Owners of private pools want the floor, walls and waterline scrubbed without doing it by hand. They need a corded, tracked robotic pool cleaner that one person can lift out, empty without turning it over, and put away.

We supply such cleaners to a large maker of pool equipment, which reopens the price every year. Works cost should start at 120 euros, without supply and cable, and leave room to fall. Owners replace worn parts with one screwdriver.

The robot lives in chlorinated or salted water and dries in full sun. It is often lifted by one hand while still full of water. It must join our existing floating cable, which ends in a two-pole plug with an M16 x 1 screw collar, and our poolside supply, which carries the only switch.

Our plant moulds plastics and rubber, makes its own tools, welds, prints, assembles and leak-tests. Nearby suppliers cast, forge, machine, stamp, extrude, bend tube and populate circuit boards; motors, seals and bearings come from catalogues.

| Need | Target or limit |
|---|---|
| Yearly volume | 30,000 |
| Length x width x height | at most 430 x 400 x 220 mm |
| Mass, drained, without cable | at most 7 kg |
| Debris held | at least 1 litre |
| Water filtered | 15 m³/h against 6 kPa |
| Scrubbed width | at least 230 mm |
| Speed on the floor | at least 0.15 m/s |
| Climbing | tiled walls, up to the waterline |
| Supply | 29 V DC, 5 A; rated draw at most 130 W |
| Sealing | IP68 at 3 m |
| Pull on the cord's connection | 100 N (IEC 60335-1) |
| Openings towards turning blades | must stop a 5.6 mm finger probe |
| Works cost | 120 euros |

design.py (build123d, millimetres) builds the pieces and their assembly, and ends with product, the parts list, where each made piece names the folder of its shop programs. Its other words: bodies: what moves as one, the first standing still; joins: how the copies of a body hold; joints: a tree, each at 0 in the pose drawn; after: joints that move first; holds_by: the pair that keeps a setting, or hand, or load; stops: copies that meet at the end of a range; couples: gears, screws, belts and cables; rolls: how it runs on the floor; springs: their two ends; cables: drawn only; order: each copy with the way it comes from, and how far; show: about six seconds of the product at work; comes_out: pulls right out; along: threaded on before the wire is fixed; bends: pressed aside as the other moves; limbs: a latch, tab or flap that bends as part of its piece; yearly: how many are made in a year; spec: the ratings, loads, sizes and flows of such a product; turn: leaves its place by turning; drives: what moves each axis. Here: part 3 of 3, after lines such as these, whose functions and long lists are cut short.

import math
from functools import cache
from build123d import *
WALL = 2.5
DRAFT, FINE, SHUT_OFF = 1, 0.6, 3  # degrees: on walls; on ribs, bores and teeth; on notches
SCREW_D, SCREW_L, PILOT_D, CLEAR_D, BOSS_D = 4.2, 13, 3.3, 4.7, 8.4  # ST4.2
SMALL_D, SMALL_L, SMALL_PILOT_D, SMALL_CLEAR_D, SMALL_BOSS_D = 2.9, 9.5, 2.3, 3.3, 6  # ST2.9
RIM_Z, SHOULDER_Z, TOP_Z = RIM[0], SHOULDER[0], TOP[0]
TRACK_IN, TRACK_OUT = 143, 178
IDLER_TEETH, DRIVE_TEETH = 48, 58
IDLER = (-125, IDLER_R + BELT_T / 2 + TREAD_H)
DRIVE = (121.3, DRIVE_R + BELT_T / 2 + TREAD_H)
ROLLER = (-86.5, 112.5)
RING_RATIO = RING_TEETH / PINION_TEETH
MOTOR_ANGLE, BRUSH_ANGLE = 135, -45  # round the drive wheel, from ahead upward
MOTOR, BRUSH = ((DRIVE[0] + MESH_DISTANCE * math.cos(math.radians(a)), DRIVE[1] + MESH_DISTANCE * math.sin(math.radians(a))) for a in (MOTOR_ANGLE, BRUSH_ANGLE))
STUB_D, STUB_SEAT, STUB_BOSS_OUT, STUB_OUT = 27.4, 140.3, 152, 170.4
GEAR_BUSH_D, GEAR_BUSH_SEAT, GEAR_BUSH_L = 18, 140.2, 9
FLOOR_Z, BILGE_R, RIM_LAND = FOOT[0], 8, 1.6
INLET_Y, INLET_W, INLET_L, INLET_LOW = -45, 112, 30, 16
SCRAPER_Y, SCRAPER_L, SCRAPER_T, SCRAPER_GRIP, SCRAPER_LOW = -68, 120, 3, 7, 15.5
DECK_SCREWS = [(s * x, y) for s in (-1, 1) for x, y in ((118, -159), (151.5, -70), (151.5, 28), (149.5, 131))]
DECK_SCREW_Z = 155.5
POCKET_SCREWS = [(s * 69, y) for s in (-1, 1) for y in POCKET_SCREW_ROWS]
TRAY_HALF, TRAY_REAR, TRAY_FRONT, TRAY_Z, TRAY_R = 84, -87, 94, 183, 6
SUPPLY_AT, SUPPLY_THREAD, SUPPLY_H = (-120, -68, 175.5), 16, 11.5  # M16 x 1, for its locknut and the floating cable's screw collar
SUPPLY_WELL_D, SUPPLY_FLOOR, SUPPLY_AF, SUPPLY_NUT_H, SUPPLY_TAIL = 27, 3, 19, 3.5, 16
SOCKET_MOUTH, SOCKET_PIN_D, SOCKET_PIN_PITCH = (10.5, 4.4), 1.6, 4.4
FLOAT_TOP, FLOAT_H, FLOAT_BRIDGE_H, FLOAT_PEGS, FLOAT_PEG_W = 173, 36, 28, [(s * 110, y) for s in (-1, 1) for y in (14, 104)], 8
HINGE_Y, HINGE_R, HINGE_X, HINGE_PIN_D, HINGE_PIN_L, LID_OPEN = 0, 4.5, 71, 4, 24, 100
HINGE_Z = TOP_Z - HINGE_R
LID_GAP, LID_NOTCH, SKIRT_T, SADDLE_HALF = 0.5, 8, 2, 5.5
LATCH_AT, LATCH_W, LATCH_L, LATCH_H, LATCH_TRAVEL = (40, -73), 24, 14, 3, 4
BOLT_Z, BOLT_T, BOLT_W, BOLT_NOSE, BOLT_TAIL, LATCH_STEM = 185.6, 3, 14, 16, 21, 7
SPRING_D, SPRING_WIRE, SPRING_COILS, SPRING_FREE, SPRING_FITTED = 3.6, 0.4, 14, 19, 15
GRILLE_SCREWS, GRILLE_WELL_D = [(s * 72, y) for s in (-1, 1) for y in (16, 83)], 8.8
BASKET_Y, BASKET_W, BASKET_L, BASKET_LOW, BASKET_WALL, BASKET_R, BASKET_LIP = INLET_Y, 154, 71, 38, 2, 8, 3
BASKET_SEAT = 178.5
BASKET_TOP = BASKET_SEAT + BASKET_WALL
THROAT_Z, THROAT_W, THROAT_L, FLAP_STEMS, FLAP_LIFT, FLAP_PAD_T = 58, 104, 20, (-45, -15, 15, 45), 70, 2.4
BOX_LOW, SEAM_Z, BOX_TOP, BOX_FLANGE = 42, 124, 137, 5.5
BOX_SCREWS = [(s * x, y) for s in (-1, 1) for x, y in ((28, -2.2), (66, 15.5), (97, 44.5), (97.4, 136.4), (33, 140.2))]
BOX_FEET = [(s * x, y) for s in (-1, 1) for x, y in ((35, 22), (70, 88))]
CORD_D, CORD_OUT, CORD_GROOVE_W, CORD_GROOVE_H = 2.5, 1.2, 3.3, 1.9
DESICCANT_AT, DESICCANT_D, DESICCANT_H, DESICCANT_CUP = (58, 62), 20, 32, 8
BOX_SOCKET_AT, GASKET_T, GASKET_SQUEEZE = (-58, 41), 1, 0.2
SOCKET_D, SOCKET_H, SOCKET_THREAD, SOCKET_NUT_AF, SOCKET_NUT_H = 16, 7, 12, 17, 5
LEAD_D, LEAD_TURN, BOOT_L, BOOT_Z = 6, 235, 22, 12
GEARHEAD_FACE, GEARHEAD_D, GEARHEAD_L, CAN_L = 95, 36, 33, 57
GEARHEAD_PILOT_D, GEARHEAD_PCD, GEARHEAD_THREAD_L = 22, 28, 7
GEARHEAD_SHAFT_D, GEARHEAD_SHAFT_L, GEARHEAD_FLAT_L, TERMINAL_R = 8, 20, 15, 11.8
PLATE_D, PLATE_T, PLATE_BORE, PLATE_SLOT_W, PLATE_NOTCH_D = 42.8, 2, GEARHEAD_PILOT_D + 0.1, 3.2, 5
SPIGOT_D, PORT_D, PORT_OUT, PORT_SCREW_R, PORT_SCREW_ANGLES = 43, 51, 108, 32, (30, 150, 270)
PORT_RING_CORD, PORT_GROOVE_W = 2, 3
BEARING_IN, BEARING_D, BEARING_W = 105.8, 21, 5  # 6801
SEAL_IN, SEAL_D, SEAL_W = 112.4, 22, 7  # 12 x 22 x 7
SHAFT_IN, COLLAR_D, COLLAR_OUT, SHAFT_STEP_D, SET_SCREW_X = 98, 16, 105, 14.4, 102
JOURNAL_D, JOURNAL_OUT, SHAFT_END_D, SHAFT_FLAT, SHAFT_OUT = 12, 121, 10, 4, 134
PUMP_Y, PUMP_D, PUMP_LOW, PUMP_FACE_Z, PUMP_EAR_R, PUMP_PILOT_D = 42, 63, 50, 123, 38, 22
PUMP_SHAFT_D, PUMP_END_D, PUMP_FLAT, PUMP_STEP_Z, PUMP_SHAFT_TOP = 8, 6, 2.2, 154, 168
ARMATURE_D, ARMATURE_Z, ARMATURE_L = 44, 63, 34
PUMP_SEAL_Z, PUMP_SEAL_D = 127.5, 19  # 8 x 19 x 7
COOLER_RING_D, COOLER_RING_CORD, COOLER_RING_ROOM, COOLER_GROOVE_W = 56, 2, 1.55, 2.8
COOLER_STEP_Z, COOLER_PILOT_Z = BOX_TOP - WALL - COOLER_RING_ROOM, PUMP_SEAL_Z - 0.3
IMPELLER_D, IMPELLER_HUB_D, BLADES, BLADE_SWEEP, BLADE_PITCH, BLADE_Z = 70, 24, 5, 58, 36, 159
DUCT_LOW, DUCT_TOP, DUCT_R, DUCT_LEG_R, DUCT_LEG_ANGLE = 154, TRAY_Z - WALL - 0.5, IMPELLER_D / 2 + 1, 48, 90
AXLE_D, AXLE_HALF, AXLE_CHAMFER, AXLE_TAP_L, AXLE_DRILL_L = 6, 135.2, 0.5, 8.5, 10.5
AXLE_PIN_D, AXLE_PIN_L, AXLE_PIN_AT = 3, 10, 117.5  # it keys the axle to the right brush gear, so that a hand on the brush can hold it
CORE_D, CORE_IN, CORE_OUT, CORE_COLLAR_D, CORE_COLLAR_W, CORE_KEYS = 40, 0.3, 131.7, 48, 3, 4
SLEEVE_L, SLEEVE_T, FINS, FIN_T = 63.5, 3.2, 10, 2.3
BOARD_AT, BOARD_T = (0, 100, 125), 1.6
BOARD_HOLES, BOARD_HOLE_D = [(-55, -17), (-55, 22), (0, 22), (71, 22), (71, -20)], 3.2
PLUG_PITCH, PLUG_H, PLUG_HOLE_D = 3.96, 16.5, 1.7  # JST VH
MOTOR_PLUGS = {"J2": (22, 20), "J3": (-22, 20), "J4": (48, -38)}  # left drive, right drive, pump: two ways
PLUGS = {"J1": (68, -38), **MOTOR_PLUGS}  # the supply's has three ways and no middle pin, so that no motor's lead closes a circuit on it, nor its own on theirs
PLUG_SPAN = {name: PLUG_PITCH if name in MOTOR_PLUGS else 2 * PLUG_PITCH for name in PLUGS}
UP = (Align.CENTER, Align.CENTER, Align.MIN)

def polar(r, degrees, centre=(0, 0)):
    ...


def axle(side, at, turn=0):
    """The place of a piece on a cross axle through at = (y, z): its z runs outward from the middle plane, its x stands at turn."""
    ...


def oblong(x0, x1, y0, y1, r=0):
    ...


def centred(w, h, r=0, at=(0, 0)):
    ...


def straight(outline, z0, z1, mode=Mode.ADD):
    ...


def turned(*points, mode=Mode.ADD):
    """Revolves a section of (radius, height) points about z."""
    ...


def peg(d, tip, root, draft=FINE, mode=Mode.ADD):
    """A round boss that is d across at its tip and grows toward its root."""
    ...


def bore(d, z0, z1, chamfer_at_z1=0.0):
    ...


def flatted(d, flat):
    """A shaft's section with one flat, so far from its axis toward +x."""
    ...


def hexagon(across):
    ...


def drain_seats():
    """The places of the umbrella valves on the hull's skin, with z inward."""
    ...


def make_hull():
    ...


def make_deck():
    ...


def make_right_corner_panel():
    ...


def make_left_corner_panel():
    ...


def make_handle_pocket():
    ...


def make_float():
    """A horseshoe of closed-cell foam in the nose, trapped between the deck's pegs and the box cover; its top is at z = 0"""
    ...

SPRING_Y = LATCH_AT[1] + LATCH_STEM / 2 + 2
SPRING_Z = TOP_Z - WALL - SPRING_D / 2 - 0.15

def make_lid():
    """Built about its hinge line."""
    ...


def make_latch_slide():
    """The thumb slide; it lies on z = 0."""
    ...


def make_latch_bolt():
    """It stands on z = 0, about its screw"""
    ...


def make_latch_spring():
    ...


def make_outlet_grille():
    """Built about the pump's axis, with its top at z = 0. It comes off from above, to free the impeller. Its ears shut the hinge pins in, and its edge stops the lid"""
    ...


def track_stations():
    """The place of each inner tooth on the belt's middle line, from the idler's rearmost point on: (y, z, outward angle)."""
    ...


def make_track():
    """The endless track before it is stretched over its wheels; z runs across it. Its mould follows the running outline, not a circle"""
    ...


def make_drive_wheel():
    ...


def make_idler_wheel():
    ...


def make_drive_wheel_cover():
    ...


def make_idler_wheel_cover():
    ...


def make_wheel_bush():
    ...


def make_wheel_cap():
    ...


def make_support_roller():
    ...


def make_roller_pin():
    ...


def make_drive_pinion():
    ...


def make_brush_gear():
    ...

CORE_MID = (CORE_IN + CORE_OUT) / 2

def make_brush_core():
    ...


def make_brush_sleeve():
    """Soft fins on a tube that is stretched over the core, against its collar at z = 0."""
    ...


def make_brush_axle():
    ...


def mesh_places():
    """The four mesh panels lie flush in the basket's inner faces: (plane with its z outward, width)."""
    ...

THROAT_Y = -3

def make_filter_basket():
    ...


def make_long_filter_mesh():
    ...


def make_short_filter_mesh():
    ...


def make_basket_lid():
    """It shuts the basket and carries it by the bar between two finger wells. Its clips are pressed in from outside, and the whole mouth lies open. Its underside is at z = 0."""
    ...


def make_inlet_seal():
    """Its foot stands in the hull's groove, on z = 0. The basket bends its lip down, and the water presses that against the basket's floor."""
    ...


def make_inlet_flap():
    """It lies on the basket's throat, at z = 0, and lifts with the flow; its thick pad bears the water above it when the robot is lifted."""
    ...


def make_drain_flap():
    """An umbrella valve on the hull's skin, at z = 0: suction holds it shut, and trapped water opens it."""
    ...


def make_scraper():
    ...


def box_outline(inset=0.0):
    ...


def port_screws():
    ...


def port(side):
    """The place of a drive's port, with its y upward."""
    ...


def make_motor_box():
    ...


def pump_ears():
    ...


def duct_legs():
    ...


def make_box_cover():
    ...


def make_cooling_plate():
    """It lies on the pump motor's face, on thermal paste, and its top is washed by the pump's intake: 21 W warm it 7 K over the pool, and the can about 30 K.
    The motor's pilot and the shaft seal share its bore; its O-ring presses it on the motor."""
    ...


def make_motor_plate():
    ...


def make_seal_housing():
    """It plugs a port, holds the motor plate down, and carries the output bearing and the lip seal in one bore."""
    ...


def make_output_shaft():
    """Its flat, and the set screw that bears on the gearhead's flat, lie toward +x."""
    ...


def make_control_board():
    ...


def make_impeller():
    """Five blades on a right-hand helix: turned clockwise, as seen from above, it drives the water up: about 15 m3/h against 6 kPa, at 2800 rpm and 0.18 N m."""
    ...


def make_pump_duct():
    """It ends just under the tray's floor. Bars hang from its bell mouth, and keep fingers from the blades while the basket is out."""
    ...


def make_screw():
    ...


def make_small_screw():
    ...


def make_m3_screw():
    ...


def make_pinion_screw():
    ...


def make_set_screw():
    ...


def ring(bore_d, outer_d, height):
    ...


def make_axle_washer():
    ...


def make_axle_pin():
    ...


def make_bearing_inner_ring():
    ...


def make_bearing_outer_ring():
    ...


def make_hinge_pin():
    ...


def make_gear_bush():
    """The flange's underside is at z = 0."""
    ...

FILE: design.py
def lip_seal(d, outer_d):
    """The dry side lies on z = 0; the sprung lip faces the water. Its rubber jacket has the press allowance of DIN 3760."""
    r, h, w = d / 2, (outer_d + 0.25 - d) / 2, SEAL_W
    case = [(0.93, 0), (1, 0.1), (1, 0.9), (0.93, 1), (0.76, 1), (0.72, 0.95), (0.72, 0.28)]
    lip = [(0.3, 0.28), (0.25, 0.42), (0.3, 0.56), (0.38, 0.62), (0.38, 0.7), (0.3, 0.76), (0.3, 0.95), (0.23, 0.95), (0, 0.76), (0, 0.7), (0.2, 0.28), (0, 0.1), (0, 0.04), (0.22, 0)]
    with BuildPart() as seal:
        turned(*[(r + a * h, b * w) for a, b in case], *[(r + a * w, b * w) for a, b in lip])
    return seal.part


def make_drive_shaft_seal():
    return lip_seal(JOURNAL_D, SEAL_D)


def make_pump_shaft_seal():
    return lip_seal(PUMP_SHAFT_D, PUMP_SEAL_D)


def make_port_o_ring():
    with BuildPart() as seal:
        Torus((SPIGOT_D + PORT_RING_CORD) / 2, PORT_RING_CORD / 2)
    return seal.part


def make_cooling_plate_o_ring():
    with BuildPart() as seal:
        Torus((COOLER_RING_D + COOLER_RING_CORD) / 2, COOLER_RING_CORD / 2)
    return seal.part


def make_box_o_ring():
    """As it lies in its groove, with its middle plane at z = 0."""
    with BuildPart() as seal:
        for edge in box_outline(-CORD_OUT).edges():
            cord = Face(Wire.make_circle(CORD_D / 2, Plane(edge @ 0, x_dir=(0, 0, 1), z_dir=edge % 0)))
            sweep(cord, edge)
    return seal.part


def make_gearhead():
    """Its front face is at z = 0."""
    with BuildPart() as head:
        turned((0, -GEARHEAD_L), (GEARHEAD_D / 2, -GEARHEAD_L), (GEARHEAD_D / 2, 0), (GEARHEAD_PILOT_D / 2, 0), (GEARHEAD_PILOT_D / 2, 2.5), (0, 2.5))
        for z in (-8, -19.5, 2 - GEARHEAD_L):  # joints of the front cover, the two ring gears and the motor flange
            turned((GEARHEAD_D / 2 - 0.4, z), (GEARHEAD_D, z), (GEARHEAD_D, z + 0.5), (GEARHEAD_D / 2 - 0.4, z + 0.5), mode=Mode.SUBTRACT)
        with PolarLocations(GEARHEAD_PCD / 2, 4, 45):
            bore(3, -GEARHEAD_THREAD_L, 0)
        bore(GEARHEAD_SHAFT_D + 0.2, -GEARHEAD_THREAD_L, 2.5)
    return head.part


def make_drive_motor():
    end = -GEARHEAD_L - CAN_L
    with BuildPart() as motor:
        peg(GEARHEAD_D - 0.2, end, -GEARHEAD_L, 0)
        fillet(motor.edges().group_by(Axis.Z)[0], 1)
        peg(11.5, end - 2, end, 0)
        with PolarLocations(TERMINAL_R, 2, 45):
            straight(centred(0.5, 3.2), end - 6, end)
    return motor.part


def make_gearhead_shaft():
    with BuildPart() as shaft:
        peg(GEARHEAD_SHAFT_D, -GEARHEAD_THREAD_L, GEARHEAD_SHAFT_L, 0)
        chamfer(shaft.edges().group_by(Axis.Z)[-1], 0.4)
        straight(oblong(GEARHEAD_SHAFT_D / 2 - 1, 8, -4, 4), GEARHEAD_SHAFT_L - GEARHEAD_FLAT_L, GEARHEAD_SHAFT_L, Mode.SUBTRACT)
    return shaft.part


PUMP_TERMINALS = [(150, 92), (165, 92)]  # angle round the can, height


def make_pump_motor():
    """A steel can under a flange with four ears; it holds the shaft in its own two ball bearings."""
    with BuildPart() as motor:
        peg(PUMP_D, PUMP_LOW, PUMP_FACE_Z - WALL, 0)
        fillet(motor.edges().group_by(Axis.Z)[0], 4)
        peg(26, PUMP_LOW - 4, PUMP_LOW, 0)
        with BuildSketch(Plane.XY.offset(PUMP_FACE_Z)):
            Circle(PUMP_D / 2 + 1)
            with PolarLocations(PUMP_EAR_R - 4, 4, 45):
                SlotCenterToCenter(8, 9)
            with Locations(*pump_ears()):
                Circle(CLEAR_D / 2, mode=Mode.SUBTRACT)
        extrude(amount=-WALL)
        peg(PUMP_PILOT_D, PUMP_FACE_Z + 4, PUMP_FACE_Z, 0)
        for turn, z in PUMP_TERMINALS:
            with Locations(Rot(0, 0, turn)):
                straight(oblong(PUMP_D / 2 - 1, PUMP_D / 2 + 4, -0.4, 0.4), z - 2.4, z + 2.4)
        bore(PUMP_SHAFT_D + 0.1, PUMP_LOW, PUMP_FACE_Z + 4)
        bore(ARMATURE_D + 1.2, PUMP_LOW + 4, PUMP_FACE_Z - 6)  # the room between its magnets
    return motor.part


def make_pump_rotor():
    with BuildPart() as shaft:
        turned((0, PUMP_LOW), (PUMP_SHAFT_D / 2, PUMP_LOW), (PUMP_SHAFT_D / 2, PUMP_STEP_Z - 2), (PUMP_END_D / 2, PUMP_STEP_Z), (PUMP_END_D / 2, PUMP_SHAFT_TOP), (0, PUMP_SHAFT_TOP))
        core = ARMATURE_Z + ARMATURE_L
        turned((0, ARMATURE_Z - 6), (14, ARMATURE_Z - 6), (19, ARMATURE_Z), (ARMATURE_D / 2, ARMATURE_Z), (ARMATURE_D / 2, core), (19, core), (14, core + 6), (10, core + 6), (10, core + 17), (0, core + 17))  # windings, core, commutator
        with PolarLocations(ARMATURE_D / 2, 12):
            straight(centred(4, 2), ARMATURE_Z, core, Mode.SUBTRACT)
        straight(oblong(PUMP_FLAT, 6, -4, 4), PUMP_STEP_Z, PUMP_SHAFT_TOP, Mode.SUBTRACT)
        bore(3, PUMP_SHAFT_TOP - 8, PUMP_SHAFT_TOP)
    return shaft.part


def locknut(d, across, height):
    with BuildPart() as nut:
        straight(hexagon(across), 0, height)
        bore(d, 0, height)
    return nut.part


def make_socket_nut():
    return locknut(SUPPLY_THREAD, SUPPLY_AF, SUPPLY_NUT_H)


def make_box_socket_nut():
    return locknut(SOCKET_THREAD, SOCKET_NUT_AF, SOCKET_NUT_H)


def socket_mouth(top):
    """A keyed mouth with two pins, 9 deep."""
    straight(flatted(*SOCKET_MOUTH), top - 9, top, Mode.SUBTRACT)
    with GridLocations(0, SOCKET_PIN_PITCH, 1, 2):
        peg(SOCKET_PIN_D, top - 2, top - 9, 0)


def make_supply_socket():
    """It goes into the deck from below, so that its potted lead and plug pass no hole, and its flange takes any pull.
    The floating cable's collar screws onto the 8 mm of thread above the locknut, which stands on z = 0."""
    with BuildPart() as socket:
        turned((0, -SUPPLY_TAIL), (4.5, -SUPPLY_TAIL), (7, -SUPPLY_FLOOR - 3), (SUPPLY_THREAD / 2, -SUPPLY_FLOOR), (SUPPLY_THREAD / 2, SUPPLY_H), (0, SUPPLY_H))
        fillet(socket.edges().group_by(Axis.Z)[-1], 2)
        straight(hexagon(SUPPLY_AF), -SUPPLY_FLOOR - 3, -SUPPLY_FLOOR)
        socket_mouth(SUPPLY_H)
    return socket.part


def make_box_socket():
    """The lead's plug goes in from above; two wires are potted in below. Its flange lies on z = 0."""
    with BuildPart() as socket:
        turned((0, -14), (4, -14), (4, -10), (SOCKET_THREAD / 2, -10), (SOCKET_THREAD / 2, 0), (SOCKET_D / 2, 0), (SOCKET_D / 2, SOCKET_H), (0, SOCKET_H))
        fillet(socket.edges().group_by(Axis.Z)[-1], 2.4)
        socket_mouth(SOCKET_H)
    return socket.part


def make_socket_gasket():
    return ring(SOCKET_THREAD + 0.2, SOCKET_D, GASKET_T)


def make_lead_plug():
    """A rubber elbow on the lead, whose nose seals in its socket; the lead leaves toward +x."""
    with BuildPart() as plug:
        peg(SOCKET_D - 2, 2 * BOOT_Z - SOCKET_H + 1, SOCKET_H, 0)
        fillet(plug.edges().group_by(Axis.Z)[-1], 2)
        with Locations(Location((0, 0, BOOT_Z), (0, 90, 0))):
            peg(LEAD_D + 1.5, BOOT_L, 0, 2)
        straight(flatted(SOCKET_MOUTH[0] + 0.4, SOCKET_MOUTH[1] + 0.2), -1.5, SOCKET_H)
        with GridLocations(0, SOCKET_PIN_PITCH, 1, 2):
            bore(SOCKET_PIN_D, SOCKET_H - 1, -1.5)
    return plug.part


def latching_plug(span):
    """A plug in its header, on the board at z = 0; its two pins stand span apart."""
    with BuildPart() as plug:
        straight(oblong(-span / 2 - 1.95, span / 2 + 1.95, -2, 4.8), 0, PLUG_H)
        straight(oblong(-span / 2 - 0.5, span / 2 + 0.5, -3.7, -2), 0, PLUG_H - 4)
        with GridLocations(span, 0, 2, 1):
            straight(centred(1.14, 1.14), -3.7, 0)
    return plug.part


def make_board_plug():
    return latching_plug(PLUG_PITCH)


def make_supply_plug():
    return latching_plug(PLUG_SPAN["J1"])


def make_desiccant():
    with BuildPart() as pack:
        Cylinder(DESICCANT_D / 2, DESICCANT_H, align=UP)
        fillet(pack.edges().filter_by(GeomType.CIRCLE), 2)
    return pack.part


# ======================================================================== Places
SIDES = {"left": -1, "right": 1}  # copy 1 of a pair is the left one
FROM_BELOW = Rot(180, 0, 0)
IDLER_TURN = 180
FOREMOST_TOOTH = max(track_stations())[2]
pinion_turn = lambda at, wheel_turn: (at + (wheel_turn - at) * RING_RATIO) % 360
off_straddle = lambda wheel_turn: abs((pinion_turn(BRUSH_ANGLE, wheel_turn) + 90) % (360 / FINS) - 180 / FINS)
DRIVE_TURN = min((FOREMOST_TOOTH + 360 * k / DRIVE_TEETH for k in range(DRIVE_TEETH)), key=off_straddle)  # the track's teeth lie in grooves, and the brush stands on two fins
MOTOR_TURN, BRUSH_TURN = (pinion_turn(at, DRIVE_TURN) for at in (MOTOR_ANGLE, BRUSH_ANGLE))
LATCH_SCREW_AT = (*LATCH_AT, BOLT_Z)
BOARD = Pos(*BOARD_AT) * Rot(0, 180, 0)
BASKET = Pos(0, BASKET_Y, 0)
PUMP = Pos(0, PUMP_Y, 0)
BOX_SOCKET_Z = BOX_TOP + GASKET_T - GASKET_SQUEEZE
BOX_SOCKET = Pos(*BOX_SOCKET_AT, BOX_SOCKET_Z) * Rot(0, 0, LEAD_TURN)


def both(at, out=0, turn=0):
    """The left and the right place on a cross axle, so far out."""
    return [axle(side, at, turn) * Pos(0, 0, out) for side in SIDES.values()]


def ports(out=0):
    return [port(side) * Pos(0, 0, out) for side in SIDES.values()]


def stubs(out=0):
    return both(IDLER, out) + both(DRIVE, out)

if __name__ == "__main__":
    screw, small_screw, m3_screw = make_screw(), make_small_screw(), make_m3_screw()
    copies = lambda piece, places: [place * piece for place in places]
    assembly = Compound(children=[
        Location() * make_hull(),  # Hull-1
        Location() * make_deck(),  # Deck-1
        Location() * make_left_corner_panel(),  # Left corner panel-1
        Location() * make_right_corner_panel(),  # Right corner panel-1
        Location() * make_handle_pocket(),  # Handle pocket-1
        *copies(screw, [Pos(x, y, DECK_SCREW_Z) for x, y in DECK_SCREWS]),  # Deck screw
        *copies(screw, [Pos(x, y, RIM_Z - WALL) * FROM_BELOW for x, y in POCKET_SCREWS]),  # Pocket screw
        Pos(0, 0, FLOAT_TOP) * make_float(),  # Float-1
        Pos(*SUPPLY_AT) * make_supply_socket(),  # Supply socket-1
        Pos(*SUPPLY_AT) * make_socket_nut(),  # Socket nut-1
        Pos(0, HINGE_Y, HINGE_Z) * make_lid(),  # Lid-1
        *copies(make_hinge_pin(), both((HINGE_Y, HINGE_Z), HINGE_X - HINGE_PIN_L / 2)),  # Hinge pin
        Pos(*LATCH_AT, TOP_Z) * make_latch_slide(),  # Latch slide-1
        Pos(*LATCH_SCREW_AT) * make_latch_bolt(),  # Latch bolt-1
        Pos(*LATCH_SCREW_AT) * FROM_BELOW * small_screw,  # Latch screw-1
        Pos(LATCH_AT[0], SPRING_Y, SPRING_Z) * Rot(-90, 0, 0) * make_latch_spring(),  # Latch spring-1
        Pos(0, PUMP_Y, TOP_Z) * make_outlet_grille(),  # Outlet grille-1
        *copies(screw, [Pos(x, y, TRAY_Z + WALL) for x, y in GRILLE_SCREWS]),  # Grille screw
        BASKET * make_filter_basket(),  # Filter basket-1
        *copies(make_long_filter_mesh(), [BASKET * Location(plane) for plane, _ in mesh_places()[:2]]),  # Long filter mesh
        *copies(make_short_filter_mesh(), [BASKET * Location(plane) for plane, _ in mesh_places()[2:]]),  # Short filter mesh
        BASKET * Pos(0, 0, BASKET_TOP) * make_basket_lid(),  # Basket lid-1
        BASKET * Pos(0, 0, THROAT_Z) * make_inlet_flap(),  # Inlet flap-1
        Pos(0, INLET_Y, FLOOR_Z + WALL) * make_inlet_seal(),  # Inlet seal-1
        *copies(make_drain_flap(), [*drain_seats()[:-1], drain_seats()[-1] * Rot(-DRAFT, 0, 0)]),  # Drain flap
        Pos(0, SCRAPER_Y, FLOOR_Z) * make_scraper(),  # Scraper-1
        *copies(make_track(), [Pos(side * (TRACK_IN + TRACK_OUT) / 2, 0, 0) * Location(Plane.YZ) for side in SIDES.values()]),  # Track
        *copies(make_drive_wheel(), both(DRIVE, 0, DRIVE_TURN)),  # Drive wheel
        *copies(make_drive_wheel_cover(), both(DRIVE, 0, DRIVE_TURN)),  # Drive wheel cover
        *copies(make_idler_wheel(), both(IDLER, 0, IDLER_TURN)),  # Idler wheel
        *copies(make_idler_wheel_cover(), both(IDLER, 0, IDLER_TURN)),  # Idler wheel cover
        *copies(make_wheel_bush(), stubs()),  # Wheel bush
        *copies(make_wheel_cap(), stubs()),  # Wheel cap
        *copies(screw, stubs(STUB_BOSS_OUT + WALL)),  # Wheel screw
        *copies(make_support_roller(), both(ROLLER)),  # Support roller
        *copies(make_roller_pin(), both(ROLLER)),  # Roller pin
        *copies(screw, both(ROLLER, STUB_BOSS_OUT + WALL)),  # Roller screw
        *copies(make_gear_bush(), both(BRUSH, GEAR_BUSH_SEAT)),  # Gear bush
        *copies(make_drive_pinion(), both(MOTOR, 0, MOTOR_TURN)),  # Drive pinion
        *copies(make_pinion_screw(), both(MOTOR, SHAFT_OUT + WALL)),  # Pinion screw, thread lock
        *copies(make_brush_gear(), both(BRUSH, 0, BRUSH_TURN)),  # Brush gear
        *copies(make_brush_core(), both(BRUSH, 0, BRUSH_TURN)),  # Brush core
        *copies(make_brush_sleeve(), [mid * flip * Pos(0, 0, CORE_COLLAR_W / 2) for mid in both(BRUSH, CORE_MID, BRUSH_TURN) for flip in (Location(), FROM_BELOW)]),  # Brush sleeve
        axle(1, BRUSH, BRUSH_TURN) * make_brush_axle(),  # Brush axle-1
        axle(1, BRUSH, BRUSH_TURN) * Pos(-AXLE_PIN_L / 2, 0, AXLE_PIN_AT) * Rot(0, 90, 0) * make_axle_pin(),  # Axle pin-1
        *copies(make_axle_washer(), both(BRUSH, AXLE_HALF)),  # Axle washer
        *copies(m3_screw, both(BRUSH, AXLE_HALF + 0.8)),  # Axle screw, thread lock
        Location() * make_motor_box(),  # Motor box-1
        *copies(screw, [Pos(x, y, FLOOR_Z) * FROM_BELOW for x, y in BOX_FEET]),  # Foot screw
        Pos(0, 0, SEAM_Z - CORD_GROOVE_H / 2) * make_box_o_ring(),  # Box O-ring-1
        Location() * make_box_cover(),  # Box cover-1
        *copies(screw, [Pos(x, y, SEAM_Z + WALL) for x, y in BOX_SCREWS]),  # Box screw
        Pos(*DESICCANT_AT, BOX_LOW + WALL) * make_desiccant(),  # Desiccant-1
        *copies(make_gearhead(), ports(GEARHEAD_FACE)),  # Planetary gearhead
        *copies(make_drive_motor(), ports(GEARHEAD_FACE)),  # Drive motor
        *copies(make_gearhead_shaft(), both(MOTOR, GEARHEAD_FACE, MOTOR_TURN)),  # Gearhead shaft
        *copies(make_motor_plate(), ports(GEARHEAD_FACE)),  # Motor plate
        *copies(m3_screw, [face * Pos(*polar(GEARHEAD_PCD / 2, a)) for face in ports(GEARHEAD_FACE + PLATE_T) for a in range(45, 360, 90)]),  # Gearhead screw, thread lock
        *copies(make_output_shaft(), both(MOTOR, 0, MOTOR_TURN)),  # Output shaft
        *copies(make_set_screw(), [place * Pos(COLLAR_D / 2, 0, 0) * Rot(0, 90, 0) for place in both(MOTOR, SET_SCREW_X, MOTOR_TURN)]),  # Set screw, thread lock
        *copies(make_seal_housing(), ports()),  # Seal housing
        *copies(make_bearing_outer_ring(), ports(BEARING_IN)),  # Bearing outer ring
        *copies(make_bearing_inner_ring(), ports(BEARING_IN)),  # Bearing inner ring
        *copies(make_drive_shaft_seal(), ports(SEAL_IN)),  # Drive shaft seal
        *copies(make_port_o_ring(), ports(PORT_OUT - PORT_GROOVE_W / 2)),  # Port O-ring
        *copies(screw, [face * Pos(x, y) for face in ports(PORT_OUT + WALL) for x, y in port_screws()]),  # Port screw
        PUMP * make_pump_motor(),  # Pump motor-1
        PUMP * make_pump_rotor(),  # Pump rotor-1
        *copies(screw, [PUMP * Pos(x, y, PUMP_FACE_Z - WALL) * FROM_BELOW for x, y in pump_ears()]),  # Pump screw
        PUMP * make_cooling_plate(),  # Cooling plate-1
        PUMP * Pos(0, 0, COOLER_STEP_Z + COOLER_RING_ROOM / 2) * make_cooling_plate_o_ring(),  # Cooling plate O-ring-1
        PUMP * Pos(0, 0, PUMP_SEAL_Z) * make_pump_shaft_seal(),  # Pump shaft seal-1
        PUMP * make_impeller(),  # Impeller-1
        PUMP * Pos(0, 0, PUMP_SHAFT_TOP + WALL) * m3_screw,  # Impeller screw, thread lock-1
        PUMP * make_pump_duct(),  # Pump duct-1
        *copies(screw, [PUMP * Pos(x, y, DUCT_LOW + WALL) for x, y in duct_legs()]),  # Duct screw
        Pos(*BOX_SOCKET_AT, BOX_TOP - GASKET_SQUEEZE / 2) * make_socket_gasket(),  # Socket gasket-1
        BOX_SOCKET * make_box_socket(),  # Box socket-1
        Pos(*BOX_SOCKET_AT, BOX_TOP - WALL) * FROM_BELOW * make_box_socket_nut(),  # Box socket nut-1
        BOX_SOCKET * make_lead_plug(),  # Lead plug-1
        BOARD * make_control_board(),  # Control board-1
        *copies(small_screw, [BOARD * Pos(u, v, BOARD_T) for u, v in BOARD_HOLES]),  # Board screw
        *copies(make_board_plug(), [BOARD * Pos(u, v, BOARD_T) for u, v in MOTOR_PLUGS.values()]),  # Board plug
        BOARD * Pos(*PLUGS["J1"], BOARD_T) * make_supply_plug(),  # Supply plug-1
    ])


# ======================================================================== Product
BLACK, BLUE_GREY, GREY, WHITE = "#1e1e1e plastic", "#5b6770 plastic", "#717171 plastic", "#eeeade plastic"
STAINLESS = {"material": "stainless steel 316", "finish": "stainless steel"}
GEARMOTOR = "planetary gear motor 36 mm, two stages 27:1, 24 V, 200 rpm unloaded, 0.9 N m at 150 rpm and 1 A, stainless gearhead housing and shaft, with suppression capacitor"
PUMP_MOTOR = "brushed DC pump motor 63 mm, 24 V 60 W, 2800 rpm, 0.2 N m, 3.3 A, ball bearings, hard-chromed seal land, with suppression capacitor and 110 C thermal protector"


def made(name, material, finish, **more):
    return {name: {"folder": name.lower().replace(" ", "_"), "material": material, "finish": finish, **more}}


def thread(male, d, pitch, start, end):
    return {"male": male, "d": d, "pitch": pitch, "from": list(start), "to": list(end)}


def each(name, count, first=1):
    return [f"{name}-{k}" for k in range(first, first + count)]


def put(names, way=(0, 0, 1), travel=40, **more):
    return {"put": [names] if isinstance(names, str) else names, "from": list(way), "travel": travel, **more}


def start(*names):
    return {"put": list(names)}


def hinge(name, moves, at, axis=(1, 0, 0), **more):
    return {"name": name, "type": "hinge", "on": "frame", "moves": moves, "at": list(at), "axis": list(axis), **more}


def wire(d, colour, *way):
    return {"d": d, "finish": f"{colour} plastic", "through": [["frame", list(point), list(heading)] for point, heading in way]}


def plug_mouth(plug, pin):
    """Where a lead leaves a board plug; pin is -1 or 1."""
    u, v = PLUGS[plug]
    return BOARD_AT[0] - u - pin * PLUG_SPAN[plug] / 2, BOARD_AT[1] + v + 1.4, BOARD_AT[2] - BOARD_T - PLUG_H


DOWN, UPWARD = (0, 0, -1), (0, 0, 1)
bodies, joints, couples, joins, drives, cables = {"frame": []}, [], [], [], [], []
drive_steps, port_steps, brush_steps, side_steps = [], [], [], []
board_plugs = ["Supply plug-1", *each("Board plug", len(MOTOR_PLUGS))]
for n, (hand, s) in enumerate(SIDES.items(), 1):
    one, out, inward = (lambda name: f"{name}-{n}"), (s, 0, 0), (-s, 0, 0)
    on_axle = lambda at: (s * (TRACK_IN + TRACK_OUT) / 2, *at)
    sleeves, on_stubs = each("Brush sleeve", 2, 2 * n - 1), (lambda name: [f"{name}-{n}", f"{name}-{n + 2}"])
    bodies |= {
        f"{hand} drive wheel": [one("Drive wheel"), one("Drive wheel cover")],
        f"{hand} idler wheel": [one("Idler wheel"), one("Idler wheel cover")],
        f"{hand} roller": [one("Support roller")],
        f"{hand} pinion": [one(name) for name in ("Gearhead shaft", "Output shaft", "Set screw, thread lock", "Bearing inner ring", "Drive pinion", "Pinion screw, thread lock")],
        # The axle is keyed to the right half of the brush, and the left half turns on it
        f"{hand} brush": [one("Brush core"), one("Brush gear"), *sleeves] + (["Brush axle-1", "Axle pin-1", *each("Axle washer", 2), *each("Axle screw, thread lock", 2)] if s > 0 else []),
    }
    joints += [hinge(f"{hand} {name}", f"{hand} {body}", on_axle(at), (-1, 0, 0)) for name, body, at in (
        ("track", "drive wheel", DRIVE), ("idler", "idler wheel", IDLER), ("roller", "roller", ROLLER), ("pinion", "pinion", MOTOR), ("brush", "brush", BRUSH))]
    couples += [
        {"follows": f"{hand} pinion", "drive": f"{hand} track", "ratio": RING_RATIO, "between": [one("Drive pinion"), one("Drive wheel")]},
        {"follows": f"{hand} brush", "drive": f"{hand} track", "ratio": RING_RATIO, "between": [one("Brush gear"), one("Drive wheel")]},
        {"follows": f"{hand} idler", "drive": f"{hand} track", "between": [one("Idler wheel"), one("Drive wheel")], "belt": one("Track")},
        {"follows": f"{hand} roller", "drive": f"{hand} track", "between": [one("Support roller"), one("Drive wheel")], "belt": one("Track")},
    ]
    drives.append({"joint": f"{hand} track", "by": [one("Drive motor"), one("Gearhead shaft")], "rated": 2, "peak": 3.4, "speed": 210})
    joins += [[one("Drive wheel cover"), one("Drive wheel"), "snap"], [one("Idler wheel cover"), one("Idler wheel"), "snap"],
              [one("Bearing outer ring"), one("Seal housing"), "press"],
              [one("Bearing inner ring"), one("Output shaft"), "press"],  # a close push fit, kept between the shaft's step and the housing's shoulder
              [one("Drive shaft seal"), one("Seal housing"), "press"],
              [f"{hand.title()} corner panel-1", "Deck-1", "snap"],
              [one("Gear bush"), "Hull-1", "press"],  # a light press; the gear over its flange keeps it in
              *[[sleeve, one("Brush core"), "press"] for sleeve in sleeves],
              [one("Long filter mesh"), "Filter basket-1", "overmould"], [one("Short filter mesh"), "Filter basket-1", "overmould"]]
    drive_steps += [
        {"group": f"{hand} drive", "steps": [
            start(one("Planetary gearhead"), one("Drive motor"), one("Gearhead shaft")), put(one("Motor plate"), out), put(each("Gearhead screw, thread lock", 4, 4 * n - 3), out),
            put(one("Output shaft"), out), put(one("Set screw, thread lock"), (0, *polar(1, MOTOR_TURN)), 20)]},
        {"group": f"{hand} housing", "steps": [
            start(one("Seal housing")), put([one("Bearing outer ring"), one("Bearing inner ring")], inward, 20), put(one("Drive shaft seal"), out, 20), put(one("Port O-ring"), inward, 20)]}]
    port_steps += [put(f"@{hand} drive", out, 120), put(f"@{hand} housing", out, 45), put(each("Port screw", 3, 3 * n - 2), out)]
    brush_steps += [{"group": f"{hand} brush half", "steps": [start(one("Brush core")), put(sleeves[0], out, 70), put(sleeves[1], inward, 70)]}, put(f"@{hand} brush half", DOWN, 70)]
    side_steps += [
        put(one("Gear bush"), out, 50), put(one("Drive pinion"), out, 60), put(one("Pinion screw, thread lock"), out, 60),
        put(one("Brush gear"), out, 70), put(one("Axle washer"), out, 50), put(one("Axle screw, thread lock"), out, 60),
        {"group": f"{hand} roller", "steps": [start(one("Roller pin")), put(one("Support roller"), inward)]}, put(f"@{hand} roller", out), put(one("Roller screw"), out),
        # Both wheels are laid into the slack track, tooth in groove. The bushes' cones spread them, and centre them before the gears meet.
        {"group": f"{hand} track", "steps": [start(one("Track")), put([one("Idler wheel"), one("Drive wheel")], out)]},
        put(on_stubs("Wheel bush"), out), put(f"@{hand} track", out),
        put(on_stubs("Wheel cap"), out), put(on_stubs("Wheel screw"), out), put([one("Idler wheel cover"), one("Drive wheel cover")], out)]
    for pin, colour, high in ((s, "red", 1), (-s, "black", -1)):
        tag = (s * 2.8, MOTOR[0] + s * high * TERMINAL_R / math.sqrt(2) + 1.6, MOTOR[1] + high * TERMINAL_R / math.sqrt(2))
        r, lane = 7 - 1.5 * high, (lambda x, up: (s * x, 123.5, 91.5 + up))  # a loop ahead of the motor lets the cover lift far enough to reach the plugs
        loop = [(lane(36, r), out), (lane(74, r), out), (lane(74 + r, 0), DOWN), (lane(74, -r), inward), (lane(36, -r), inward), (lane(12, tag[2] - 91.5), inward)]
        cables.append(wire(1.5, colour, (plug_mouth("J2" if s < 0 else "J3", pin), DOWN), *loop, ((tag[0], 113, tag[2]), (0, -1, 0)), (tag, (0, -1, 0))))

# Rails. The poolside supply (29 V, 5 A, which trips on a short; left out with its 16.2 m floating cable) carries the one button, which stops all motors.
#   29 V, 4.5 A: socket on the deck - two-core lead and plug - socket on the box - J1 - 7 A fuse F1 and surge diode - the three drivers, which pulse it down to 24 V.
#   29 V, 1.7 A: the branch for both drives and the logic, behind the 2.5 A fuse F2, which the supply can blow.
#   5 V, 10 mA: U4, from that branch, for the pump's gate driver.   3.3 V, 10 mA: U5, from 5 V, for controller, inertial sensor and shunt amplifier.
# Loads. Left drive motor, 1 A (1.2 A limit, which spares the gears): H-bridge U2 - J2 - red and black leads.   Right drive motor: H-bridge U3 - J3 - likewise.
#   The controller reads each bridge's shunt, and stops or reverses a track that jams.
#   Pump motor, 3.3 A: switch Q1 - J4 - red and black leads; its shunt tells when the robot is out of the water, and its own thermal protector cuts it whatever Q1 does.
#   The inertial sensor U6 is on the board. There are no brakes or encoders, and no cable crosses a joint.
# The deck's lead hangs in a loop beside the basket, long enough to plug it in with the deck held 250 above the hull.
cables.append(wire(LEAD_D, "blue", ((*SUPPLY_AT[:2], SUPPLY_AT[2] - SUPPLY_TAIL), DOWN), ((-116, -84, 118), (0.2, -0.7, -0.7)), ((-108, -112, 76), DOWN), ((-108, -80, 45), (0, 1, 0)),
                   ((-108, -40, 45), (0, 1, 0)), ((-102, -12, 78), (0.3, 0.15, 1)), ((-81, 0, 126), (0.3, 0.3, 0.9)),
                   ((*polar(BOOT_L, LEAD_TURN, BOX_SOCKET_AT), BOX_SOCKET_Z + BOOT_Z), (*polar(-1, LEAD_TURN), 0))))
for pin, colour, (turn, z) in ((-1, "red", PUMP_TERMINALS[0]), (1, "black", PUMP_TERMINALS[1])):
    core, mouth = (BOX_SOCKET_AT[0] - 1.3 * pin, BOX_SOCKET_AT[1]), plug_mouth("J1", pin)
    cables.append(wire(2.2, colour, ((*core, BOX_SOCKET_Z - 14), DOWN), ((*core, mouth[2]), DOWN), (((core[0] + mouth[0]) / 2, (core[1] + mouth[1]) / 2, mouth[2] - 12), (mouth[0] - core[0], mouth[1] - core[1], 0)), (mouth, UPWARD)))
    cables.append(wire(2.2, colour, (plug_mouth("J4", -pin), DOWN), ((*polar(PUMP_D / 2 + 4, turn, (0, PUMP_Y)), z), (*polar(-1, turn), 0))))

product = {
    "name": "Tracked robotic pool cleaner",
    "yearly": 30000,
    "pieces": {
        **made("Hull", "ABS", BLACK), **made("Deck", "ASA", BLACK), **made("Handle pocket", "ABS", BLACK),
        **made("Left corner panel", "ASA", BLUE_GREY), **made("Right corner panel", "ASA", BLUE_GREY),
        **made("Lid", "ASA", BLACK), **made("Outlet grille", "ASA", BLACK),
        **made("Latch slide", "acetal (POM)", BLACK), **made("Latch bolt", "acetal (POM)", BLACK), **made("Latch spring", "stainless steel 316", "stainless steel"),
        **made("Float", "foam", "white foam"),  # closed-cell expanded PP
        **made("Filter basket", "PP", GREY), **made("Basket lid", "PP", GREY), **made("Inlet seal", "silicone", "black rubber"),
        **made("Long filter mesh", "fabric", "white fabric"), **made("Short filter mesh", "fabric", "white fabric"),
        **made("Inlet flap", "silicone", "white rubber"), **made("Drain flap", "silicone", "black rubber"), **made("Scraper", "TPE", GREY),
        **made("Track", "TPU", GREY), **made("Drive wheel", "PP-GF30", BLACK), **made("Idler wheel", "PP-GF30", BLACK), **made("Support roller", "PP-GF30", GREY),
        **made("Drive wheel cover", "ASA", BLACK), **made("Idler wheel cover", "ASA", BLACK),
        **made("Wheel bush", "acetal (POM)", WHITE), **made("Wheel cap", "acetal (POM)", GREY), **made("Roller pin", "acetal (POM)", BLACK),
        **made("Drive pinion", "acetal (POM)", WHITE), **made("Brush gear", "acetal (POM)", WHITE),
        **made("Brush core", "PP", BLACK), **made("Brush sleeve", "TPE", GREY),
        **made("Brush axle", **STAINLESS, threads=[thread(False, 3, 0.5, (0, 0, w * AXLE_HALF), (0, 0, w * (AXLE_HALF - AXLE_TAP_L))) for w in (-1, 1)]),
        **made("Motor box", "PP-GF30", BLACK), **made("Box cover", "PP-GF30", BLACK), **made("Seal housing", "PP-GF30", BLACK),
        **made("Motor plate", **STAINLESS), **made("Output shaft", **STAINLESS),
        **made("Cooling plate", "aluminium 6061-T6", "dark grey anodised aluminium"),
        **made("Impeller", "PP-GF30", BLACK), **made("Pump duct", "ABS", BLACK), **made("Control board", "FR4", "green"),
        **{f"{name} screw": {"bought": f"TAPPING {SCREW_D}x{SCREW_L}", **STAINLESS} for name in ("Deck", "Pocket", "Grille", "Wheel", "Roller", "Foot", "Box", "Port", "Pump", "Duct")},
        **{f"{name} screw": {"bought": f"TAPPING {SMALL_D}x{SMALL_L}", **STAINLESS} for name in ("Latch", "Board")},
        **{name: {"bought": "pan-head screw M3 x 8, No. 2 cross recess, A4", **STAINLESS, "grams": 0.8, "threads": [thread(True, 3, 0.5, (0, 0, 0), (0, 0, -7.6))]} for name in ("Gearhead screw, thread lock", "Axle screw, thread lock", "Impeller screw, thread lock")},
        "Pinion screw, thread lock": {"bought": "ISO7045 M4x10", **STAINLESS},
        "Set screw, thread lock": {"bought": "ISO4026 M4x5", **STAINLESS},
        "Axle washer": {"bought": "large washer ISO7093 M3, 9 x 0.8, A4", **STAINLESS, "grams": 0.35},
        "Hinge pin": {"bought": f"ISO2338 {HINGE_PIN_D}x{HINGE_PIN_L}", **STAINLESS},
        "Axle pin": {"bought": f"ISO2338 {AXLE_PIN_D}x{AXLE_PIN_L}", **STAINLESS},
        "Bearing inner ring": {"bought": "BEARING 6801"}, "Bearing outer ring": {"bought": "BEARING 6801"},
        "Gear bush": {"bought": "flanged plain bush 16 x 18 x 9, flange 24, plastic", "material": "plastic with solid lubricant", "finish": "dark grey plastic", "grams": 1},
        "Drive shaft seal": {"bought": "rotary shaft seal 12 x 22 x 7, twin lip, NBR, stainless spring", "material": "rubber NBR", "finish": "black rubber", "grams": 4.5},
        "Pump shaft seal": {"bought": "rotary shaft seal 8 x 19 x 7 for pool pumps, twin lip, to 1 bar, NBR, stainless spring", "material": "rubber NBR", "finish": "black rubber", "grams": 4},
        "Port O-ring": {"bought": f"ORING {SPIGOT_D}x{PORT_RING_CORD}", "material": "rubber NBR"},
        "Cooling plate O-ring": {"bought": f"ORING {COOLER_RING_D}x{COOLER_RING_CORD}", "material": "rubber NBR"},
        "Box O-ring": {"bought": "O-ring 180 x 2.5, NBR, 60 Shore A", "material": "rubber NBR", "finish": "black rubber", "grams": 3.4},
        "Planetary gearhead": {"bought": GEARMOTOR, **STAINLESS, "grams": 152,
                               "threads": [thread(False, 3, 0.5, (*polar(GEARHEAD_PCD / 2, a), 0), (*polar(GEARHEAD_PCD / 2, a), -GEARHEAD_THREAD_L)) for a in range(45, 360, 90)]},
        "Drive motor": {"bought": GEARMOTOR, "material": "zinc steel", "finish": "grey zinc steel", "grams": 215},
        "Gearhead shaft": {"bought": GEARMOTOR, **STAINLESS, "grams": 11},
        "Pump motor": {"bought": PUMP_MOTOR, "material": "zinc steel", "finish": "grey zinc steel", "grams": 620},
        # Only the rotor's shaft is stainless; its steel and copper armature stays dry inside the box
        "Pump rotor": {"bought": PUMP_MOTOR, **STAINLESS, "grams": 380, "threads": [thread(False, 3, 0.5, (0, 0, PUMP_SHAFT_TOP), (0, 0, PUMP_SHAFT_TOP - 8))]},
        "Supply socket": {"bought": "sealed bulkhead socket, rear mount, M16 x 1 screw coupling, 2 poles, keyed, 30 V 8 A, IP68, with potted lead", "material": "PBT-GF30", "finish": BLACK, "grams": 24,
                          "threads": [thread(True, SUPPLY_THREAD, 1, (0, 0, -SUPPLY_FLOOR), (0, 0, SUPPLY_H - 2))]},
        "Socket nut": {"bought": "locknut M16 x 1, 19 across flats, stainless", **STAINLESS, "grams": 3, "threads": [thread(False, SUPPLY_THREAD, 1, (0, 0, 0), (0, 0, SUPPLY_NUT_H))]},
        "Box socket": {"bought": "sealed panel socket, 2 poles, keyed, 30 V 8 A, IP68, with potted lead", "material": "PA6", "finish": BLACK, "grams": 8, "threads": [thread(True, SOCKET_THREAD, 1.5, (0, 0, 0), (0, 0, -10))]},
        "Box socket nut": {"bought": "locknut M12 x 1.5, 17 across flats, nylon", "material": "PA6", "finish": "black plastic", "grams": 0.8, "threads": [thread(False, SOCKET_THREAD, 1.5, (0, 0, 0), (0, 0, SOCKET_NUT_H))]},
        "Socket gasket": {"bought": "flat sealing washer M12, 16 x 1, NBR", "material": "rubber NBR", "finish": "black rubber", "grams": 0.1},
        "Lead plug": {"bought": "moulded right-angle plug, 2 poles, keyed, 30 V 8 A, IP68", "material": "rubber CR", "finish": "black rubber", "grams": 6},
        "Board plug": {"bought": "JST VH two-way header and latching plug, 10 A", "material": "PA6", "finish": "white plastic", "grams": 1.5},
        "Supply plug": {"bought": "JST VH three-way header without its middle pin (B2P3-VH) and latching plug, 10 A", "material": "PA6", "finish": "white plastic", "grams": 1.9},
        "Desiccant": {"bought": "silica gel pack 20 x 32, 7 g, in a spunbond sleeve", "material": "fabric", "finish": "white fabric", "grams": 7},
    },
    "bodies": bodies | {
        "impeller": ["Pump rotor-1", "Impeller-1", "Impeller screw, thread lock-1"],
        "lid": ["Lid-1", "Latch spring-1"],
        "latch": ["Latch slide-1", "Latch bolt-1", "Latch screw-1"],
        "basket": ["Filter basket-1", "Basket lid-1", "Inlet flap-1", *each("Long filter mesh", 2), *each("Short filter mesh", 2)],
    },
    "joins": joins + [["Axle pin-1", "Brush axle-1", "press"], ["Pump shaft seal-1", "Cooling plate-1", "press"], ["Desiccant-1", "Motor box-1", "press"], ["Scraper-1", "Hull-1", "press"], ["Lead plug-1", "Box socket-1", "press"],
                      ["Float-1", "Deck-1", "press"], ["Inlet seal-1", "Hull-1", "press"],
                      ["Basket lid-1", "Filter basket-1", "snap"], ["Inlet flap-1", "Filter basket-1", "snap"], *[[flap, "Hull-1", "snap"] for flap in each("Drain flap", 3)],
                      *[[plug, "Control board-1", "solder"] for plug in board_plugs]],
    "joints": joints + [
        hinge("impeller", "impeller", (0, PUMP_Y, BLADE_Z), DOWN),
        hinge("lid", "lid", (0, HINGE_Y, HINGE_Z), (-1, 0, 0), range=[0, LID_OPEN], after={"latch": LATCH_TRAVEL}, holds_by="hand"),
        {"name": "latch", "type": "slide", "on": "lid", "moves": "latch", "at": [*LATCH_AT, TOP_Z], "axis": [0, 1, 0], "range": [0, LATCH_TRAVEL]},
        {"name": "basket", "type": "slide", "on": "frame", "moves": "basket", "at": [0, BASKET_Y, BASKET_SEAT], "axis": [0, 0, 1], "range": [0, TOP_Z - BASKET_LOW + 10],
         "comes_out": True, "holds_by": "hand", "after": {"lid": LID_OPEN}},
    ],
    "stops": [{"joint": "lid", "at": 0, "between": ["Lid-1", "Deck-1"]}, {"joint": "lid", "at": LID_OPEN, "between": ["Lid-1", "Outlet grille-1"]},
              *[{"joint": "latch", "at": end, "between": ["Latch slide-1", "Lid-1"]} for end in (0, LATCH_TRAVEL)],
              {"joint": "basket", "at": 0, "between": ["Filter basket-1", "Deck-1"]}],
    "couples": couples,
    "limbs": [{"name": "inlet flap", "of": "Inlet flap-1", "box": [[-THROAT_W, THROAT_Y - THROAT_L, -1], [THROAT_W, THROAT_Y + THROAT_L / 2 - 1, FLAP_PAD_T + 1]],
               "at": [0, BASKET_Y + THROAT_Y + THROAT_L / 2 - 1, THROAT_Z + 0.5], "axis": [-1, 0, 0], "range": [0, FLAP_LIFT]}],
    "bends": [["Inlet seal-1", "Filter basket-1"]],
    "springs": [{"copy": "Latch spring-1", "from": ["latch", [LATCH_AT[0], SPRING_Y, SPRING_Z]], "to": ["lid", [LATCH_AT[0], SPRING_Y + SPRING_FITTED, SPRING_Z]]}],
    "drives": drives + [{"joint": "impeller", "by": ["Pump motor-1", "Pump rotor-1"], "rated": 0.2, "peak": 0.4, "speed": 16800}],
    # The wheels roll on the tracks, and only the tracks' ribs and the brush touch the floor
    "rolls": {"along": [0, 1, 0], "wheels": [[f"{hand} {joint}", f"{wheel} wheel-{n}"] for n, hand in enumerate(SIDES, 1) for joint, wheel in (("track", "Drive"), ("idler", "Idler"))]},
    "cables": cables,
    "order": [
        *drive_steps,
        {"group": "cooling plate", "steps": [start("Cooling plate-1"), put("Pump shaft seal-1", DOWN, 20)]},
        {"group": "cover", "steps": [
            start("Box cover-1"), put("Cooling plate O-ring-1", DOWN), put("@cooling plate", DOWN), put(["Pump motor-1", "Pump rotor-1"], DOWN, 60), put(each("Pump screw", 4), DOWN, 90),
            put("Socket gasket-1"), put("Box socket-1"), put("Box socket nut-1", DOWN),
            {"group": "board", "steps": [start("Control board-1"), put(board_plugs, DOWN)]}, put("@board", DOWN, 90), put(each("Board screw", len(BOARD_HOLES)), DOWN, 90)]},
        {"group": "motor unit", "steps": [
            start("Motor box-1"), put("Desiccant-1", travel=90), *port_steps, put("Box O-ring-1"), put("@cover", travel=90), put(each("Box screw", len(BOX_SCREWS))),
            put("Impeller-1"), put("Impeller screw, thread lock-1"), put("Pump duct-1"), put(each("Duct screw", 3), travel=50)]},
        {"group": "basket", "steps": [start(*each("Long filter mesh", 2), *each("Short filter mesh", 2)), put("Filter basket-1", DOWN, 160), put("Inlet flap-1", travel=140), put("Basket lid-1")]},
        {"group": "lid", "steps": [
            start("Lid-1"), put("Latch slide-1"), put("Latch spring-1", DOWN), put("Latch bolt-1", DOWN), put("Latch screw-1", DOWN),
            put("Hinge pin-1", (-1, 0, 0)), put("Hinge pin-2", (1, 0, 0))]},
        {"group": "deck", "steps": [
            start("Deck-1"), put("Handle pocket-1", DOWN), put(each("Pocket screw", 4), DOWN, 60), put("Float-1", DOWN), put("Supply socket-1", DOWN), put("Socket nut-1")]},
        start("Hull-1"), put(each("Drain flap", 2), DOWN), put("Drain flap-3", (0, 1, 0)), put("Scraper-1", DOWN), put("Inlet seal-1", travel=140),
        put("@motor unit", travel=140), put(each("Foot screw", len(BOX_FEET)), DOWN),
        *brush_steps, {"group": "axle", "steps": [start("Brush axle-1"), put("Axle pin-1", (0, *polar(1, BRUSH_TURN)), 20)]}, put("@axle", (1, 0, 0), 330), *side_steps,
        put("Lead plug-1", travel=50), put("@deck", travel=90),  # the plug hangs on the deck's lead, and goes in before the deck comes down
        put(each("Deck screw", len(DECK_SCREWS))), put(["Left corner panel-1", "Right corner panel-1"], travel=60), put("@basket", travel=170),
        {"put": ["@lid"], "turn": {"at": [0, TRAY_REAR + LID_GAP, HINGE_Z + 1], "axis": [1, 0, 0], "angle": 7.5}, "path": [[0, 3.5, 0.4], [0, 0, 40]]},  # the bolt is hooked in first
        put("Outlet grille-1"), put(each("Grille screw", 4)),
    ],
    "show": [
        {"move": {"impeller": 360, "inlet flap": FLAP_LIFT}, "seconds": 0.4},
        {"move": {"roll": 380, "impeller": 2160}, "seconds": 1.8, "steady": True},
        {"move": {"roll": 200, "impeller": 3060}, "seconds": 0.9, "steady": True},
        {"move": {"inlet flap": 0, "latch": LATCH_TRAVEL}, "seconds": 0.3}, {"move": {"lid": LID_OPEN}, "seconds": 0.8}, {"move": {"basket": 150}, "seconds": 0.8},
        {"move": {"basket": 0}, "seconds": 0.6}, {"move": {"lid": 0}, "seconds": 0.5}, {"move": {"latch": 0}, "seconds": 0.2},
    ],
    "spec": {"size": [356, 389, 198], "grams": 6000, "volts": 29, "watts": 130, "ip": 68, "depth_m": 3,  # the depth is that of a domestic pool
             "loads": [{"on": "Supply socket-1", "newtons": 100, "way": [0, 0, 1]}],  # the pull on a cord, IEC 60335-1
             "flows": [{"of": "water", "bar": 0.06, "in": [0, INLET_Y, INLET_LOW + 2], "out": [*polar(31, 22, (0, PUMP_Y)), TOP_Z - 2], "open": {"inlet flap": FLAP_LIFT}}]},
}
